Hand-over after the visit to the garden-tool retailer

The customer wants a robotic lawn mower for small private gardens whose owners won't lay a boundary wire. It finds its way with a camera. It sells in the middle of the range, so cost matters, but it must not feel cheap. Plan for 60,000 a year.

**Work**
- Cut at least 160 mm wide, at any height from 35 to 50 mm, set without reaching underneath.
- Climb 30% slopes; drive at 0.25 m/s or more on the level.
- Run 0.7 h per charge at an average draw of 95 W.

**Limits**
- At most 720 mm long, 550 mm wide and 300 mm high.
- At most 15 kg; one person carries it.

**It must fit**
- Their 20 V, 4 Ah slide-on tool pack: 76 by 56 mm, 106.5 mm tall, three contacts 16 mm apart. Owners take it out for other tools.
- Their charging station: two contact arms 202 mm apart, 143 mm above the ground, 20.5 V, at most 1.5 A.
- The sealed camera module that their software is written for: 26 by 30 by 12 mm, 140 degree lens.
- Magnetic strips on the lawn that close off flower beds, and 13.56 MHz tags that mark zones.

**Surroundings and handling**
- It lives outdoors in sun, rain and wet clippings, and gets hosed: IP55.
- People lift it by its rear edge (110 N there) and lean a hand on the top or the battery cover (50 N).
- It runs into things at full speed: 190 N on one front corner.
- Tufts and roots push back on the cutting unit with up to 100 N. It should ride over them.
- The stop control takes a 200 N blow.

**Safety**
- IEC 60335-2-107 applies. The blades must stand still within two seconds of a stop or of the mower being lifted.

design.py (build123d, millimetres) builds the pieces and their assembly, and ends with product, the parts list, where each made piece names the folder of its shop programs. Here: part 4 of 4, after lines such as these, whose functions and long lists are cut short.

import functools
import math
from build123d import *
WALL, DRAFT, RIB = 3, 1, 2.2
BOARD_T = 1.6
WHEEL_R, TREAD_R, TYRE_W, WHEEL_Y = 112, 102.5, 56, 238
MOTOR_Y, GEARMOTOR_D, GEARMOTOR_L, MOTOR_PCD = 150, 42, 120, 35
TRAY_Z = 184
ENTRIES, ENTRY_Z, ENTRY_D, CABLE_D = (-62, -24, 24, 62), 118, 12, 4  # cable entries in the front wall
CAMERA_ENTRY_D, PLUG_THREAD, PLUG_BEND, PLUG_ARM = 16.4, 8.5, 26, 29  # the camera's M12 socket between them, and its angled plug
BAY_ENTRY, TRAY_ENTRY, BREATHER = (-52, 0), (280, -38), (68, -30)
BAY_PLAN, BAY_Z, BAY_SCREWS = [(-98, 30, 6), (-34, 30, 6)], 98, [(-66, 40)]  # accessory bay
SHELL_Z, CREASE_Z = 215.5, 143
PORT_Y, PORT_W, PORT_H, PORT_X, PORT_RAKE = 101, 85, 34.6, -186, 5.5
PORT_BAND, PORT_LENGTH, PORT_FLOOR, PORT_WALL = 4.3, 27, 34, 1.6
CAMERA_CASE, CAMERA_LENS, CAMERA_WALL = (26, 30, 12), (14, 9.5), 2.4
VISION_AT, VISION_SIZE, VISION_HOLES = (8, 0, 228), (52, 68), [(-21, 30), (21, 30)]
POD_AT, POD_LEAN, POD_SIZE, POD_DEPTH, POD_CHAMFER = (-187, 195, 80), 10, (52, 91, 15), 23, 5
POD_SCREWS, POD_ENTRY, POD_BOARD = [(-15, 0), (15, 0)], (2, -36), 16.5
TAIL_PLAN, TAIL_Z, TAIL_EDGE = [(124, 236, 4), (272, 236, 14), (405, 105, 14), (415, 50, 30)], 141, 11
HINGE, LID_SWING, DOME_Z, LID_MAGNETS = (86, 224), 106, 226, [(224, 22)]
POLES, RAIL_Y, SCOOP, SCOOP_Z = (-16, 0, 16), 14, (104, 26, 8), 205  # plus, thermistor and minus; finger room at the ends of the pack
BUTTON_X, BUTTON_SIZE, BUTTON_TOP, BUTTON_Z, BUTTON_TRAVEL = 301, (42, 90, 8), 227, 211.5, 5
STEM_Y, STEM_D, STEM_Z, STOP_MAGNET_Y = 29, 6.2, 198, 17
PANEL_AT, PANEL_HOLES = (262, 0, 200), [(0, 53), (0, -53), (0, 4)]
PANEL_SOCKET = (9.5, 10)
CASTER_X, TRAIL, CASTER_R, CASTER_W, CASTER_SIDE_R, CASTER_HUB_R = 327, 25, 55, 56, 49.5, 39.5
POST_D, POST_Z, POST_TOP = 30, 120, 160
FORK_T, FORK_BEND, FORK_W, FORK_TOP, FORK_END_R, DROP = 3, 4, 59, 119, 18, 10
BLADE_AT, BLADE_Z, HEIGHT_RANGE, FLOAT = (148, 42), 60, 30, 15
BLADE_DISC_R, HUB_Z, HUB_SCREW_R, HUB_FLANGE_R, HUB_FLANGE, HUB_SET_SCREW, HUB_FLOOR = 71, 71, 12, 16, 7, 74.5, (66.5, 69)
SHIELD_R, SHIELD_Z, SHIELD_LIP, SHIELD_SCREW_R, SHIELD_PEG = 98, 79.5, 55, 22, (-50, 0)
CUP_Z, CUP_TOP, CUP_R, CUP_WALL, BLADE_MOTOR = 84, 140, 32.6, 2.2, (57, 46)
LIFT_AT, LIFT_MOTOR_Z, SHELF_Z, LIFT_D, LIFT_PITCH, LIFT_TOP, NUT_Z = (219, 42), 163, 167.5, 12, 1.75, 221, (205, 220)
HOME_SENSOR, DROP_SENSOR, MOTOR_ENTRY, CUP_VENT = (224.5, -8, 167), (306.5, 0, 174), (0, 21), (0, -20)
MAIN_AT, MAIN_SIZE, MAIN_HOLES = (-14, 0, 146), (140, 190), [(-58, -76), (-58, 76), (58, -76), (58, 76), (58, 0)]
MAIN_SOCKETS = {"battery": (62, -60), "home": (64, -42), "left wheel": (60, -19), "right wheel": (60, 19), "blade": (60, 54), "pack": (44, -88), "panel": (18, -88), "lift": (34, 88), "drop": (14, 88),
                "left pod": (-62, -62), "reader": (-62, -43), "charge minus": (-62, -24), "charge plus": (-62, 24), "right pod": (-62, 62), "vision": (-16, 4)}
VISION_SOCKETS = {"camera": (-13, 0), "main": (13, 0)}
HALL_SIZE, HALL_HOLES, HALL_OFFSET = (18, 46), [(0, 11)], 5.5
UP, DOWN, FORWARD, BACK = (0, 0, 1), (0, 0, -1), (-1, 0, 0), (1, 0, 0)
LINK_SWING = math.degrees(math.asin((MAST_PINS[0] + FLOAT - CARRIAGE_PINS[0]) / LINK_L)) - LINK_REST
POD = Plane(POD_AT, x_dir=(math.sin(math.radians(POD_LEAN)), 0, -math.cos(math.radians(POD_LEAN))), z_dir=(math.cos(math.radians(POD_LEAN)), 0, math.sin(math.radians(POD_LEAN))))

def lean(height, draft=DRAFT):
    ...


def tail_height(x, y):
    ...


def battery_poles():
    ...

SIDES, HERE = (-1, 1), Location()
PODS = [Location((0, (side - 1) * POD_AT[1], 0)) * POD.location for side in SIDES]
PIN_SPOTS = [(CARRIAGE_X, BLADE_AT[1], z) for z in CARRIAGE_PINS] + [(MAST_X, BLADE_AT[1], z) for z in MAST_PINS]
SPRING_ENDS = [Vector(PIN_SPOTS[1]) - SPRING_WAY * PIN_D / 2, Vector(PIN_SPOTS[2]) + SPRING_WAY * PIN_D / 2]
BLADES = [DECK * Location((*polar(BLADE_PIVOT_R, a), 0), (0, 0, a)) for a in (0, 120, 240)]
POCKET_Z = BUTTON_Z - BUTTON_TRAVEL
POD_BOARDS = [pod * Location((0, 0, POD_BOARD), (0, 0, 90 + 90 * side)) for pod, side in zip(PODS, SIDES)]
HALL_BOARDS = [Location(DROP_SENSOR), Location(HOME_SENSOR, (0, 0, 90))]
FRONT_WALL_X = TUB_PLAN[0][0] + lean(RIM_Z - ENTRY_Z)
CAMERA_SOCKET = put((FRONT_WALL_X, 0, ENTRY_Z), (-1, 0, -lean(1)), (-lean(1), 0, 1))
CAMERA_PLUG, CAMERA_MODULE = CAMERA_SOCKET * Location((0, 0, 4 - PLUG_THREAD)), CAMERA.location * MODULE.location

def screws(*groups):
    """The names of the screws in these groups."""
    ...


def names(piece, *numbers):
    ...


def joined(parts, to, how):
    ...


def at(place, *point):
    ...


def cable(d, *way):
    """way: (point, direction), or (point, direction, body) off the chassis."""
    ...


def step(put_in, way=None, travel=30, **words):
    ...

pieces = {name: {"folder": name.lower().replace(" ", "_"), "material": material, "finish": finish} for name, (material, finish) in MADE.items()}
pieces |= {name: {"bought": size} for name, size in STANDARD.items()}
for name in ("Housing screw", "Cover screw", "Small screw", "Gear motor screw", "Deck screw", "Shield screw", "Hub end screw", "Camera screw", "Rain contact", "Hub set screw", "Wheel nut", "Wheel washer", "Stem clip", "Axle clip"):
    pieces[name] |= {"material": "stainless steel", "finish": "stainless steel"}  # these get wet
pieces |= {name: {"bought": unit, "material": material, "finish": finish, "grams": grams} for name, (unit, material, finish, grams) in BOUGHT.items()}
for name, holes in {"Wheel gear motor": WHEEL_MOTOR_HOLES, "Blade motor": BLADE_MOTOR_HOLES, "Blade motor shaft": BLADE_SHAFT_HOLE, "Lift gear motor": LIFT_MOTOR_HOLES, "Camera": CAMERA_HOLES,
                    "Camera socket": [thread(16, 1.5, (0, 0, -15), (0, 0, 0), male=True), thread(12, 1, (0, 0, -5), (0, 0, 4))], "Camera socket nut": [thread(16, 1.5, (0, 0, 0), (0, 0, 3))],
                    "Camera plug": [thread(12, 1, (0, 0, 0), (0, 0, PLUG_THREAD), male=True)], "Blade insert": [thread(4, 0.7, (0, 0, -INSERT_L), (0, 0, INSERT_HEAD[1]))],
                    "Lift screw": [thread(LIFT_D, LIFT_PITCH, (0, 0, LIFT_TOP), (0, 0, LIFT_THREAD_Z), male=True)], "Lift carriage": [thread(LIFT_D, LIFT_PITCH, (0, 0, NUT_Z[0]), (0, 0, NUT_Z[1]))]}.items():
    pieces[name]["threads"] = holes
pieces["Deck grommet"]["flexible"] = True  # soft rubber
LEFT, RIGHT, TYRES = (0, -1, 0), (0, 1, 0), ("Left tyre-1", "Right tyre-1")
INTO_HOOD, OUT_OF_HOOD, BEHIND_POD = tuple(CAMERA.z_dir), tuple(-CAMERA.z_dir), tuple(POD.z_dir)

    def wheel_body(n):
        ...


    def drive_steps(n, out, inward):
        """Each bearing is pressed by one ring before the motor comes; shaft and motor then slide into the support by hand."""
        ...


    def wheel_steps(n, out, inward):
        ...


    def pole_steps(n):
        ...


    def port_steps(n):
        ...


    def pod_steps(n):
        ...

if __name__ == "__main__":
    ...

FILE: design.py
    # Each cable seal goes in with its cable through it, and the plugs are fitted as each board goes in: those of the cover and the console on loops of slack,
    # while these are held above their places, and the camera's from outside. The harness has no steps of its own
    order = [
        step("Chassis tub-1"), step(names("Cable seal", 1, 2, 3, 4), FORWARD, 10), step("Camera socket-1", (-1, 0, -lean(1)), 20), step("Camera socket nut-1", (1, 0, lean(1)), 14), step("Cable seal-5", DOWN),
        step("Caster bush-1", DOWN), step("Caster bush-2", UP),
        *drive_steps(1, LEFT, RIGHT), *drive_steps(2, RIGHT, LEFT),
        {"group": "cup", "steps": [
            step("Motor cup-1"), step("Flange O-ring-3", UP, 70), step(["Blade motor-1", "Blade motor shaft-1"], UP, 80), step(screws("blade motor"), DOWN),
            {"group": "carrier", "steps": [step("Deck carrier-1"), step("Deck grommet-1", RIGHT)]}, step("@carrier", UP), step(screws("carrier"), UP)]},
        {"group": "linkage", "steps": [
            step("Lift carriage-1"), step("Home magnet-1", DOWN, 10), step(screws("home magnet"), DOWN), step("@cup", FORWARD, 70), step(names("Deck link", 1, 3), LEFT), step(names("Deck link", 2, 4), RIGHT),
            step(names("Link pin", 1, 2, 3, 4), LEFT, 40), step(names("Link clip", 1, 2, 3, 4), FORWARD, 8), step("Deck spring-1", UP)]},
        {"group": "lift motor", "steps": [step(["Lift gear motor-1", "Lift gear motor shaft-1"]), step("Lift screw-1", UP), step("Lift set screw-1", RIGHT)]},
        {"group": "deck", "steps": [
            step("Lift frame-1"), step("@lift motor", DOWN, 125), step(screws("lift motor"), UP),
            step("Hall board-2", UP), step(screws("hall 1"), UP), step(names("Guide pin", 1, 2), UP), step("@linkage", UP, 140), step("Bellows-1", DOWN, 70)]},
        step("@deck", UP, 120), step(screws("frame"), UP), step("Blade hub-1", DOWN), step(screws("hub"), DOWN), step("Hub set screw-1", RIGHT, 130),
        {"group": "caster wheel", "steps": [step("Caster hub-1"), step("Caster wheel bush-1", LEFT), step("Caster wheel bush-2", RIGHT), step("Caster tyre-1", RIGHT, 65)]},
        {"group": "caster", "steps": [step("Caster fork-1"), step("Caster stem-1", DOWN, 90), step("Stem magnet-1", UP), step("@caster wheel", DOWN, 90), step("Caster axle-1", RIGHT, 75), step("Axle clip-1", FORWARD, 12)]},
        step("@caster", DOWN, 70), step("Stem clip-1", FORWARD, 14), step("Caster cap-1", UP), step("Hall board-1", UP), step(screws("hall 0"), UP),
        step("Main board-1", UP, 50), step(screws("main board"), UP), step("Perimeter seal-1", UP),
        {"group": "vision board", "steps": [step("Vision board-1"), step("Vision processor-1", UP), step("Thermal pad-1", UP)]},
        {"group": "sink", "steps": [step("Heat sink-1"), step("@vision board", DOWN), step(screws("vision"), DOWN)]},
        {"group": "panel", "steps": [step("Panel board-1"), step("Display-1", UP)]},
        {"group": "button", "steps": [step("Stop button-1"), step(names("Large magnet", 5, 6), DOWN)]},
        {"group": "console", "steps": [
            step("Console-1"), step("Display window-1", UP), step("Key foil-1", UP), step("Keypad-1", DOWN), step("@panel", DOWN), step(screws("panel"), DOWN),
            step(names("Stop spring", 1, 2), UP), step("@button", UP), step(names("Button washer", 1, 2), DOWN), step(screws("button"), DOWN), step(names("Rain contact", 1, 2), UP), step(names("Rain contact nut", 1, 2), DOWN)]},
        {"group": "lid", "steps": [step("Battery lid-1"), step("Lid grip-1", UP), step(names("Large magnet", 3, 4), DOWN, 45), step("Lid gasket-1", DOWN, 45)]},
        {"group": "cover", "steps": [
            step("Sealed cover-1"), step("Cable seal-6", UP), step("Vent membrane-1", UP), *pole_steps(1), *pole_steps(2), *pole_steps(3), step("Drain gasket-1", DOWN),
            step(names("Large magnet", 1, 2), UP), step("Sink gasket-1", UP), step("@sink", UP), step(screws("sink"), DOWN, 50)]},
        step("@cover", UP, 130), step(screws("rim"), DOWN),
        {"group": "surround", "steps": [step("Surround-1"), step("@console", UP, 40), step(screws("console"), DOWN)]},
        step("@surround", UP, 90), step(screws("surround"), DOWN),
        step("RFID reader-1", DOWN), step(screws("reader"), DOWN), step("Accessory lid-1", DOWN), step(screws("bay"), DOWN),
        {"group": "bezel", "steps": [step("Camera bezel-1"), step("Camera window-1", OUT_OF_HOOD), step("Camera-1", INTO_HOOD), step("Camera screw-1", LEFT), step("Camera screw-2", RIGHT)]},
        {"group": "hood", "steps": [step("Camera hood-1"), step("@bezel", OUT_OF_HOOD, 40)]},
        *port_steps(1), *port_steps(2),
        {"group": "front", "steps": [step("Front shell-1"), step("@hood", UP, 60), step(screws("hood"), DOWN, 40), step(["Left wing-1", "Right wing-1"], UP, 90), step(screws("wings"), DOWN),
                                     step("@port 1", FORWARD, 65), step("@port 2", FORWARD, 65), step(screws("ports"), DOWN)]},
        step("@front", UP, 170), step(screws("shell"), UP), step(screws("feet"), DOWN),
        {"put": ["Camera plug-1"], "path": [[-10, 0, -lean(10)], [0, 0, -110]]},
        *pod_steps(1), *pod_steps(2),
        {"group": "guard", "steps": [step("Guard-1"), step("@pod 1", tuple(-POD.z_dir)), step("@pod 2", tuple(-POD.z_dir)), step(screws("pods"), BEHIND_POD)]},
        step("@guard", FORWARD, 70), step(screws("guard"), FORWARD, 80),
        {"group": "tail", "steps": [step("Tail cover-1"), step("Skirt-1", DOWN, 60), step(screws("skirt"), DOWN)]},
        step("@tail", BACK, 300), step(screws("tail"), DOWN), step(["Tail floor-1", "Side guard-1"], DOWN, 70), step(screws("floors"), DOWN, 60),
        step("Blade shield-1", DOWN, 45), step("Cooling plate-1", DOWN, 45), step(screws("shield"), DOWN),
        {"group": "disc", "steps": [step("Blade disc-1"), step(names("Blade insert", 1, 2, 3), UP), step(names("Blade", 1, 2, 3), DOWN), step(names("Blade screw", 1, 2, 3), DOWN)]},
        step("@disc", DOWN), step(screws("disc"), DOWN),
        *wheel_steps(1, LEFT, RIGHT), *wheel_steps(2, RIGHT, LEFT),
        step("Battery pack-1", UP, 120), step("@lid", UP, 45), step("Hinge pin-1", LEFT, 24), step("Hinge pin-2", RIGHT, 24)]

    # Supply rails
    #   VBAT   battery pack, 18 V nominal and 20 V full; two 2.5 mm2 leads, an XT30 plug and a 20 A fuse, over the 16 A that the four current limits add up to
    #   VMOT   VBAT through the drive switch, a 40 V 50 A transistor that is on only while the controller and both stop channels agree; 220 ohms across it keep the brakes alive
    #   CHARGE base station, 20.5 V limited to 1.5 A, through the port contacts and two 1 mm2 leads; 3 A fuse, shunt, diode and switch to VBAT
    #   +5V    step-down converter, 3 A, fed by pack or station; the power key or the station starts it, and the controller holds it on or lets it go; feeds the Hall sensors and the rails below
    #   VISION +5V through a switch, 1 A; off while the mower waits
    #   +3V3   regulator, 0.8 A; controller, radio, tilt sensor and the Hall boards
    #   OUTER  a second 3.3 V regulator, 0.6 A and proof against shorts; panel, pods and RFID reader, which lie outside the tub and have buses of their own
    # Drives and inputs
    #   wheel gear motors   1.5 A rated; a three-phase driver of 8 A each, limited to 3.7 A and measured by a shunt; 8-core cable, three phases of 0.5 mm2 and five Hall wires
    #   blade motor         5 A rated; a gate driver and six 40 V 70 A transistors, limited to 8.3 A by a shunt, which brake by shorting the windings;
    #                       10-core cable with phases of 1 mm2 and the motor's thermistor, and a loop to the deck
    #   lift gear motor     brushed, 0.3 A rated, 1.2 A stalled; an H-bridge of 3.6 A, limited to 0.5 A; 6-core cable with its encoder's wires
    #   battery thermistor  the middle contact, on a plug of its own; the controller charges between 0 and 45 C only
    #   stop button         a magnet near each end, north pole down, over a Hall sensor that gives 0.9 V at rest. Under 0.58 V (1.5 mm of travel, no supply, a broken lead) or over 1.3 V
    #                       (no magnet, no ground) either channel opens the drive switch and brakes the drivers; the controller keeps them off until a key is pressed; 10-core panel cable
    #   power key, other keys, display, rain contacts   in the panel cable
    #   Hall boards         caster drop (lift) and carriage home; two analogue inputs and a 4-core cable each
    #   pods                a three-axis magnetometer each, for magnetic strips; I2C, 4-core cable
    #   camera              supply, one MIPI lane and I2C in an 8-core cable, through an M12 plug on the tub to the vision board, which reports to the controller over a 6-core cable
    #   RFID reader         I2C; 4-core cable
    def lead(d, socket_name, *way, height=11):
        """A cable that ends in a socket of the main board, which it enters from above."""
        end = [a + b for a, b in zip(MAIN_AT, (*MAIN_SOCKETS[socket_name], BOARD_T + height))]
        return cable(d, *way, (end, DOWN))

    def through_front(y):
        return [((FRONT_WALL_X - 4, y, ENTRY_Z), BACK), ((FRONT_WALL_X + 8, y, ENTRY_Z), BACK), ((-94, y, ENTRY_Z + 15), UP)]

    def over_front(y):
        return [((-101, y, 160), UP), ((-88.5, y, 173), BACK)]

    def pod_lead(k, side):
        board_at, y = POD_BOARDS[k], side * ENTRIES[-1]
        return lead(CABLE_D, ("left pod", "right pod")[k], (at(board_at, 0, HALL_SIZE[1] / 2, 3.2), (0, -side, 0)), (at(PODS[k], POD_ENTRY[0], side * POD_ENTRY[1], POD_DEPTH + 1), BEHIND_POD), ((-138, side * 142, 92), (0, -side, 0.3)),
                    ((-138, y + side * 18, ENTRY_Z - 1), (0, -side, 0.15)), *through_front(y), *over_front(y), height=8)

    def charge_lead(side):
        y, x = side * ENTRIES[-2], PORT_X + PORT_FLOOR + 5
        return lead(CABLE_D, ("charge minus", "charge plus")[side > 0], ((x, side * PORT_Y, CREASE_Z - 8), DOWN), ((x, side * (PORT_Y - 18), ENTRY_Z - 1), (0, -side, 0)),
                    ((-141, y + side * 20, ENTRY_Z), (0.3, -side, 0)), *through_front(y), *over_front(y))

    def battery_lead(k):
        x, y, z = battery_poles()[k]
        way = [((x, y - 8, z - WALL - 3), LEFT), ((x - 18, -86 - 5 * k, z - 7), (-1, -0.3, 0)), ((98, -87 - 5 * k, 122 + 2 * k), (-1, 0, 0.9))]
        if POLES[k] == 0:
            return lead(2, "pack", *way, ((68, -90, 158), (-0.6, 0, 1)), ((42, -88, 168), FORWARD), height=8)
        u, v = MAIN_AT[0] + MAIN_SOCKETS["battery"][0], MAIN_SOCKETS["battery"][1] - math.copysign(2.5, POLES[k])
        return cable(3.6, *way, ((78, v - 6, 162), (-0.15, 0.3, 1)), ((63, v, 181), FORWARD), ((u, v, MAIN_AT[2] + BOARD_T + 17), DOWN))

    def wheel_lead(side):
        y = side * MAIN_SOCKETS["right wheel"][1]
        return lead(5.5, ("left wheel", "right wheel")[side > 0], ((0, side * (MOTOR_Y - GEARMOTOR_L), WHEEL_R), (0, -side, 0)), ((20, side * 11, WHEEL_R + 2), (1, 0, 0.1)), ((56, side * 14, WHEEL_R + 11), (1, 0, 0.5)),
                    ((82, y, 158), UP), ((64, y, 178), FORWARD))

    blade_entry = (BLADE_AT[0] + MOTOR_ENTRY[0], BLADE_AT[1] + MOTOR_ENTRY[1])
    vision_sockets = {name: (VISION_AT[0] + u, v, VISION_AT[2] - 5) for name, (u, v) in VISION_SOCKETS.items()}
    cables = [
        *map(battery_lead, range(len(POLES))), wheel_lead(-1), wheel_lead(1), charge_lead(-1), charge_lead(1), pod_lead(0, -1), pod_lead(1, 1),
        lead(7, "blade", ((*blade_entry, CUP_Z + 3 + BLADE_MOTOR[1]), UP, "deck"), ((*blade_entry, CUP_TOP + 12), UP, "deck"),
             ((120, 63, 185), FORWARD), ((95.5, 33, 185), (0.2, -1, 0)), ((71, 3, 185), FORWARD), ((46, 28, 185), RIGHT)),  # a loop under the cover takes up the deck's travel
        lead(4, "lift", ((LIFT_AT[0] + 8, LIFT_AT[1] + 11.5, 116), (0.4, 1, 0)), ((229, 72, 118), (-0.2, 1, 0.25)), ((214, 89, 134), (-0.7, 0.4, 0.8)), ((180, 95, 158), FORWARD), ((76, 92, 169), (-1, 0, 0.1)), ((35, 88, 171), FORWARD), height=8),
        lead(3, "drop", (at(HALL_BOARDS[0], 0, HALL_SIZE[1] / 2, 3.2), RIGHT), ((292, 48, 171), (-1, 0.45, 0)), ((200, 94, 170), (-1, 0.1, 0)), ((60, 97, 177), FORWARD), ((14, 92, 174), (-1, -0.2, -0.2)), height=8),
        lead(3, "home", (at(HALL_BOARDS[1], 0, HALL_SIZE[1] / 2, 3.2), FORWARD), ((108, -7, 173), FORWARD), ((86, -30, 175), (-0.6, -0.8, 0)), ((63, -42, 171), FORWARD), height=8),
        lead(CABLE_D, "panel", ((PANEL_AT[0] + PANEL_SOCKET[0] + 3, PANEL_SOCKET[1], PANEL_AT[2] - 2.2), BACK), ((310, 11, 190), BACK), ((326, -10, 189), LEFT), ((312, -37, 194), (-1, -0.3, 0.4)), ((292, -39, 198.5), FORWARD),
             ((*TRAY_ENTRY, TRAY_Z + 2), DOWN), ((*TRAY_ENTRY, TRAY_Z - 8), DOWN), ((264, -50, 161), (-0.8, -0.6, 0)), ((200, -94, 161), (-1, -0.15, 0)), ((100, -96, 168), (-1, 0, 0.1)), ((20, -92, 174), (-1, 0.1, 0)), height=8),
        lead(CABLE_D, "reader", ((*BAY_ENTRY, BAY_Z - 7), UP), ((*BAY_ENTRY, BAY_Z + 9), UP), ((-70, -20, 124), (-0.7, -0.7, 0.1)), ((-99, -43, 148), UP), *over_front(-43)[1:], height=8),
        lead(4, "vision", (vision_sockets["main"], DOWN), ((22, -3, 203), (0.1, -0.4, -1)), ((26, -36, 180), LEFT), ((-2, -62, 178), FORWARD), ((-36, -62, 178), FORWARD), ((-58, -38, 178), RIGHT), ((-40, -8, 174), (0.6, 0.8, -0.3)), height=8),
        cable(CABLE_D, (at(CAMERA_MODULE, CAMERA_CASE[0] / 2, 0, CAMERA_LENS[1] + 8), tuple((CAMERA_MODULE * Location((1, 0, 0))).position - CAMERA_MODULE.position)), ((-158, 0, 203), (1, 0, -0.15)), ((-139, 0, 182), DOWN),
              (at(CAMERA_PLUG, PLUG_ARM, 0, PLUG_BEND), DOWN)),
        cable(CABLE_D, (at(CAMERA_SOCKET, 0, 0, -15), BACK), ((-89, 0, 132), UP), ((-89, 0, 163), UP), ((-74, 6, 178), (1, 0.5, 0)), ((-58, 38, 180), (0.3, 1, 0)), ((-28, 60, 180), BACK), ((10, 56, 180), (1, -0.4, 0)),
              ((18, 28, 181), (-0.5, -1, 0.1)), ((-4, 2, 204), (-0.1, -0.3, 1)), (vision_sockets["camera"], UP))]

    product = {
        "name": "Camera-guided robotic lawn mower",
        "yearly": 60000,
        "pieces": pieces,
        "bodies": {
            "chassis": ["Chassis tub-1"], "left wheel": wheel_body(1), "right wheel": wheel_body(2),
            "lift screw": ["Lift gear motor shaft-1", "Lift screw-1", "Lift set screw-1"], "carriage": ["Lift carriage-1", "Home magnet-1", *screws("home magnet"), *names("Link pin", 1, 2), *names("Link clip", 1, 2)],
            **{f"link {k}": [f"Deck link-{k}"] for k in (1, 2, 3, 4)},
            "deck": ["Motor cup-1", "Flange O-ring-3", "Deck carrier-1", "Deck grommet-1", "Blade motor-1", "Blade shield-1", "Cooling plate-1", *names("Link pin", 3, 4), *names("Link clip", 3, 4), *screws("carrier", "blade motor", "shield")],
            "blade disc": ["Blade motor shaft-1", "Blade hub-1", "Hub set screw-1", "Blade disc-1", *names("Blade insert", 1, 2, 3), *names("Blade screw", 1, 2, 3), *screws("disc", "hub")],
            **{f"blade {k}": [f"Blade-{k}"] for k in (1, 2, 3)},
            "caster fork": ["Caster fork-1", "Caster stem-1", "Stem clip-1", "Stem magnet-1", "Caster axle-1", "Axle clip-1"], "caster wheel": ["Caster hub-1", "Caster tyre-1", *names("Caster wheel bush", 1, 2)],
            "stop button": ["Stop button-1", *names("Large magnet", 5, 6), *names("Button washer", 1, 2), *screws("button")],
            "battery lid": ["Battery lid-1", "Lid grip-1", "Lid gasket-1", *names("Large magnet", 3, 4)]},
        "joins": [
            *[[f"{a}-{n}", f"{b}-{n}", how] for n in (1, 2) for a, b, how in (
                ("Nose bearing outer ring", "Wheel support", "press"), ("Shaft seal", "Wheel support", "press"), ("Wheel bearing inner ring", "Wheel shaft", "press"),
                ("Wheel bearing outer ring", "Wheel support", "glue"), ("Nose bearing inner ring", "Wheel shaft", "glue"), ("Wheel disc", "Wheel hub", "overmould"),
                ("Hub cap", "Wheel disc", "snap"), ("Port rim", "Port cup", "glue"))],
            *[[TYRES[n - 1], f"Wheel disc-{n}", "overmould"] for n in (1, 2)], ["Caster stem-1", "Caster fork-1", "weld"], ["Deck grommet-1", "Deck carrier-1", "snap"],
            *joined(names("Caster bush", 1, 2), "Chassis tub-1", "press"), *joined(names("Caster wheel bush", 1, 2), "Caster hub-1", "press"), *joined(names("Hinge pin", 1, 2), "Sealed cover-1", "press"),
            *joined(names("Link pin", 1, 2), "Lift carriage-1", "press"), *joined(names("Link pin", 3, 4), "Deck carrier-1", "press"),  # tight, so that the links turn on them; heads and clips hold them
            *[[f"Contact stud-{n}", contact, "press"] for n, contact in enumerate(names("Charge contact", 1, 2) + names("Battery contact", 1, 2, 3), 1)],  # clinched
            *joined(names("Blade insert", 1, 2, 3), "Blade disc-1", "press"),  # knurled and melted in
            ["Caster tyre-1", "Caster hub-1", "press"], ["Caster cap-1", "Chassis tub-1", "press"],  # stretched on
            *[join for n in (1, 2) for join in joined(screws(f"gearmotor {n - 1}"), f"Wheel support-{n}", "glue")], *joined(names("Rain contact", 1, 2), "Console-1", "glue"),  # sealant under their heads
            *[[f"Charge contact-{n}", f"Port cup-{n}", "glue"] for n in (1, 2)], *joined(names("Battery contact", 1, 2, 3), "Sealed cover-1", "glue"),  # sealant round their studs
            *[join for n in (1, 2) for join in joined(names("Shaft set screw", n, n + 2), f"Wheel shaft-{n}", "glue")], ["Lift set screw-1", "Lift screw-1", "glue"],
            *joined(["Hub set screw-1", *screws("disc")], "Blade hub-1", "glue"), ["Hub end screw-1", "Blade motor shaft-1", "glue"], *[[f"Blade screw-{n}", f"Blade insert-{n}", "glue"] for n in (1, 2, 3)],  # thread lock that a key undoes, as on the motors' screws
            ["Thermal pad-1", "Vision processor-1", "glue"],  # it clings by its own tack
            ["Camera bezel-1", "Camera hood-1", "glue"], ["Camera window-1", "Camera bezel-1", "glue"], *joined(["Display window-1", "Key foil-1"], "Console-1", "glue"),
            ["Vision processor-1", "Vision board-1", "solder"], ["Display-1", "Panel board-1", "solder"],
            *joined(["Vent membrane-1", "Drain gasket-1", *names("Large magnet", 1, 2)], "Sealed cover-1", "glue"), *joined(["Lid grip-1", "Lid gasket-1", *names("Large magnet", 3, 4)], "Battery lid-1", "glue"),
            *joined(names("Large magnet", 5, 6), "Stop button-1", "glue"), ["Stem magnet-1", "Caster stem-1", "glue"], *joined(names("Guide pin", 1, 2), "Lift frame-1", "glue"),
            ["Battery pack-1", "Sealed cover-1", "rests"]],  # upright on its rails, under the lid's foam, which leaves it 1.5 mm of its blades' 10; the pack's own latch is left out
        "joints": [
            *[{"name": name, "type": "hinge", "on": "chassis", "moves": name, "at": [0, side * (WHEEL_Y - TYRE_W / 2), WHEEL_R], "axis": LEFT} for name, side in (("left wheel", -1), ("right wheel", 1))],
            {"name": "cutting height", "type": "slide", "on": "chassis", "moves": "carriage", "at": [*LIFT_AT, NUT_Z[0]], "axis": UP, "range": [-HEIGHT_RANGE, 0]},  # 60 to 30; the controller counts from the home sensor at 30
            {"name": "lift screw", "type": "hinge", "on": "chassis", "moves": "lift screw", "at": [*LIFT_AT, SHELF_Z], "axis": UP},
            {"name": "deck float", "type": "hinge", "on": "carriage", "moves": "link 1", "at": PIN_SPOTS[0], "axis": RIGHT, "range": [0, LINK_SWING]},
            *[{"name": f"link {k}", "type": "hinge", "on": "carriage", "moves": f"link {k}", "at": PIN_SPOTS[(k - 1) // 2], "axis": RIGHT} for k in (2, 3, 4)],
            {"name": "deck level", "type": "hinge", "on": "link 1", "moves": "deck", "at": PIN_SPOTS[2], "axis": RIGHT},
            {"name": "blade disc", "type": "hinge", "on": "deck", "moves": "blade disc", "at": [*BLADE_AT, HUB_Z], "axis": UP},
            *[{"name": f"blade {k}", "type": "hinge", "on": "blade disc", "moves": f"blade {k}", "at": [*tuple(place.position)[:2], BLADE_Z], "axis": UP} for k, place in enumerate(BLADES, 1)],
            {"name": "caster", "type": "turn-slide", "on": "chassis", "moves": "caster fork", "at": [CASTER_X, 0, POST_Z], "axis": UP, "range": [-DROP, 0], "lifted": True},
            {"name": "caster roll", "type": "hinge", "on": "caster fork", "moves": "caster wheel", "at": [CASTER_X + TRAIL, 0, CASTER_R], "axis": LEFT},
            {"name": "stop button", "type": "slide", "on": "chassis", "moves": "stop button", "at": [BUTTON_X, 0, BUTTON_Z], "axis": DOWN, "range": [0, BUTTON_TRAVEL]},
            {"name": "battery lid", "type": "hinge", "on": "chassis", "moves": "battery lid", "at": [HINGE[0], 0, HINGE[1]], "axis": LEFT, "range": [0, LID_SWING], "holds_by": "hand"}],  # magnets keep it shut, its weight past centre keeps it open
        "stops": [{"joint": "stop button", "at": 0, "between": ["Button washer-1", "Console-1"]}, {"joint": "stop button", "at": BUTTON_TRAVEL, "between": ["Stop button-1", "Console-1"]},
                  {"joint": "battery lid", "at": 0, "between": ["Large magnet-3", "Large magnet-1"]}, {"joint": "battery lid", "at": LID_SWING, "between": ["Battery lid-1", "Front shell-1"]},
                  {"joint": "deck float", "at": 0, "between": ["Deck link-1", "Lift carriage-1"]}, {"joint": "deck float", "at": LINK_SWING, "between": ["Deck carrier-1", "Lift carriage-1"]}],
        "loops": [{"between": [f"link {k}", "deck"], "at": PIN_SPOTS[2 + (k - 1) // 2], "axis": LEFT} for k in (2, 3, 4)],
        "couples": [{"follows": "lift screw", "drive": "cutting height", "ratio": -360 / LIFT_PITCH, "between": ["Lift screw-1", "Lift carriage-1"]}],
        "springs": [{"copy": "Deck spring-1", "from": ["carriage", SPRING_ENDS[0]], "to": ["deck", SPRING_ENDS[1]]},
                    *[{"copy": f"Stop spring-{n}", "from": ["chassis", [BUTTON_X, side * STEM_Y, POCKET_Z]], "to": ["stop button", [BUTTON_X, side * STEM_Y, BUTTON_TOP - WALL]]} for n, side in enumerate(SIDES, 1)]],
        "slings": [["Bellows-1", "chassis", "deck"]],  # a rubber bellows, clamped at both rims, which never comes taut
        "rolls": {"along": FORWARD, "wheels": [["left wheel", TYRES[0]], ["right wheel", TYRES[1]], ["caster roll", "Caster tyre-1"]]},
        "drives": [
            *[{"joint": name, "by": [f"Wheel gear motor-{n}", f"Wheel gear motor shaft-{n}"], "rated": 5, "peak": 12, "speed": 162} for n, name in enumerate(("left wheel", "right wheel"), 1)],
            {"joint": "blade disc", "by": ["Blade motor-1", "Blade motor shaft-1"], "rated": 0.25, "peak": 0.4, "speed": 15000},
            {"joint": "cutting height", "by": ["Lift gear motor-1", "Lift gear motor shaft-1"], "rated": 250, "peak": 400, "speed": 2}],
        "cables": cables,
        "order": order,
        "show": [{"move": {"cutting height": -HEIGHT_RANGE}, "seconds": 1.5}, {"move": {"roll": 600, "blade disc": 2880}, "seconds": 3, "steady": True},
                 {"move": {"stop button": BUTTON_TRAVEL}, "seconds": 0.3}, {"move": {"stop button": 0, "cutting height": 0}, "seconds": 1}, {"move": {"battery lid": 90}, "seconds": 0.8}, {"move": {"battery lid": 0}, "seconds": 0.6}],
        "spec": {"size": [645, 494, 265], "grams": 13000, "volts": 20, "watts": 95, "ip": 55, "run_hours": 0.7,
                 "loads": [{"on": "Tail cover-1", "newtons": 110, "way": UP, "at": [TAIL_PLAN[-1][0] - 8, 0, tail_height(TAIL_PLAN[-1][0] - 8, 0)]},  # lifted by its tail
                           {"on": "Left wing-1", "newtons": 50, "way": DOWN}, {"on": "Pod-1", "newtons": 190, "way": BACK},  # a hand; a bump at full speed
                           {"on": "Blade shield-1", "newtons": 100, "way": BACK, "at": [BLADE_AT[0] - SHIELD_R, BLADE_AT[1], SHIELD_LIP]},  # what the wheels can push on grass
                           {"joint": "stop button", "newtons": 200}, {"joint": "battery lid", "newtons": 50}]}}
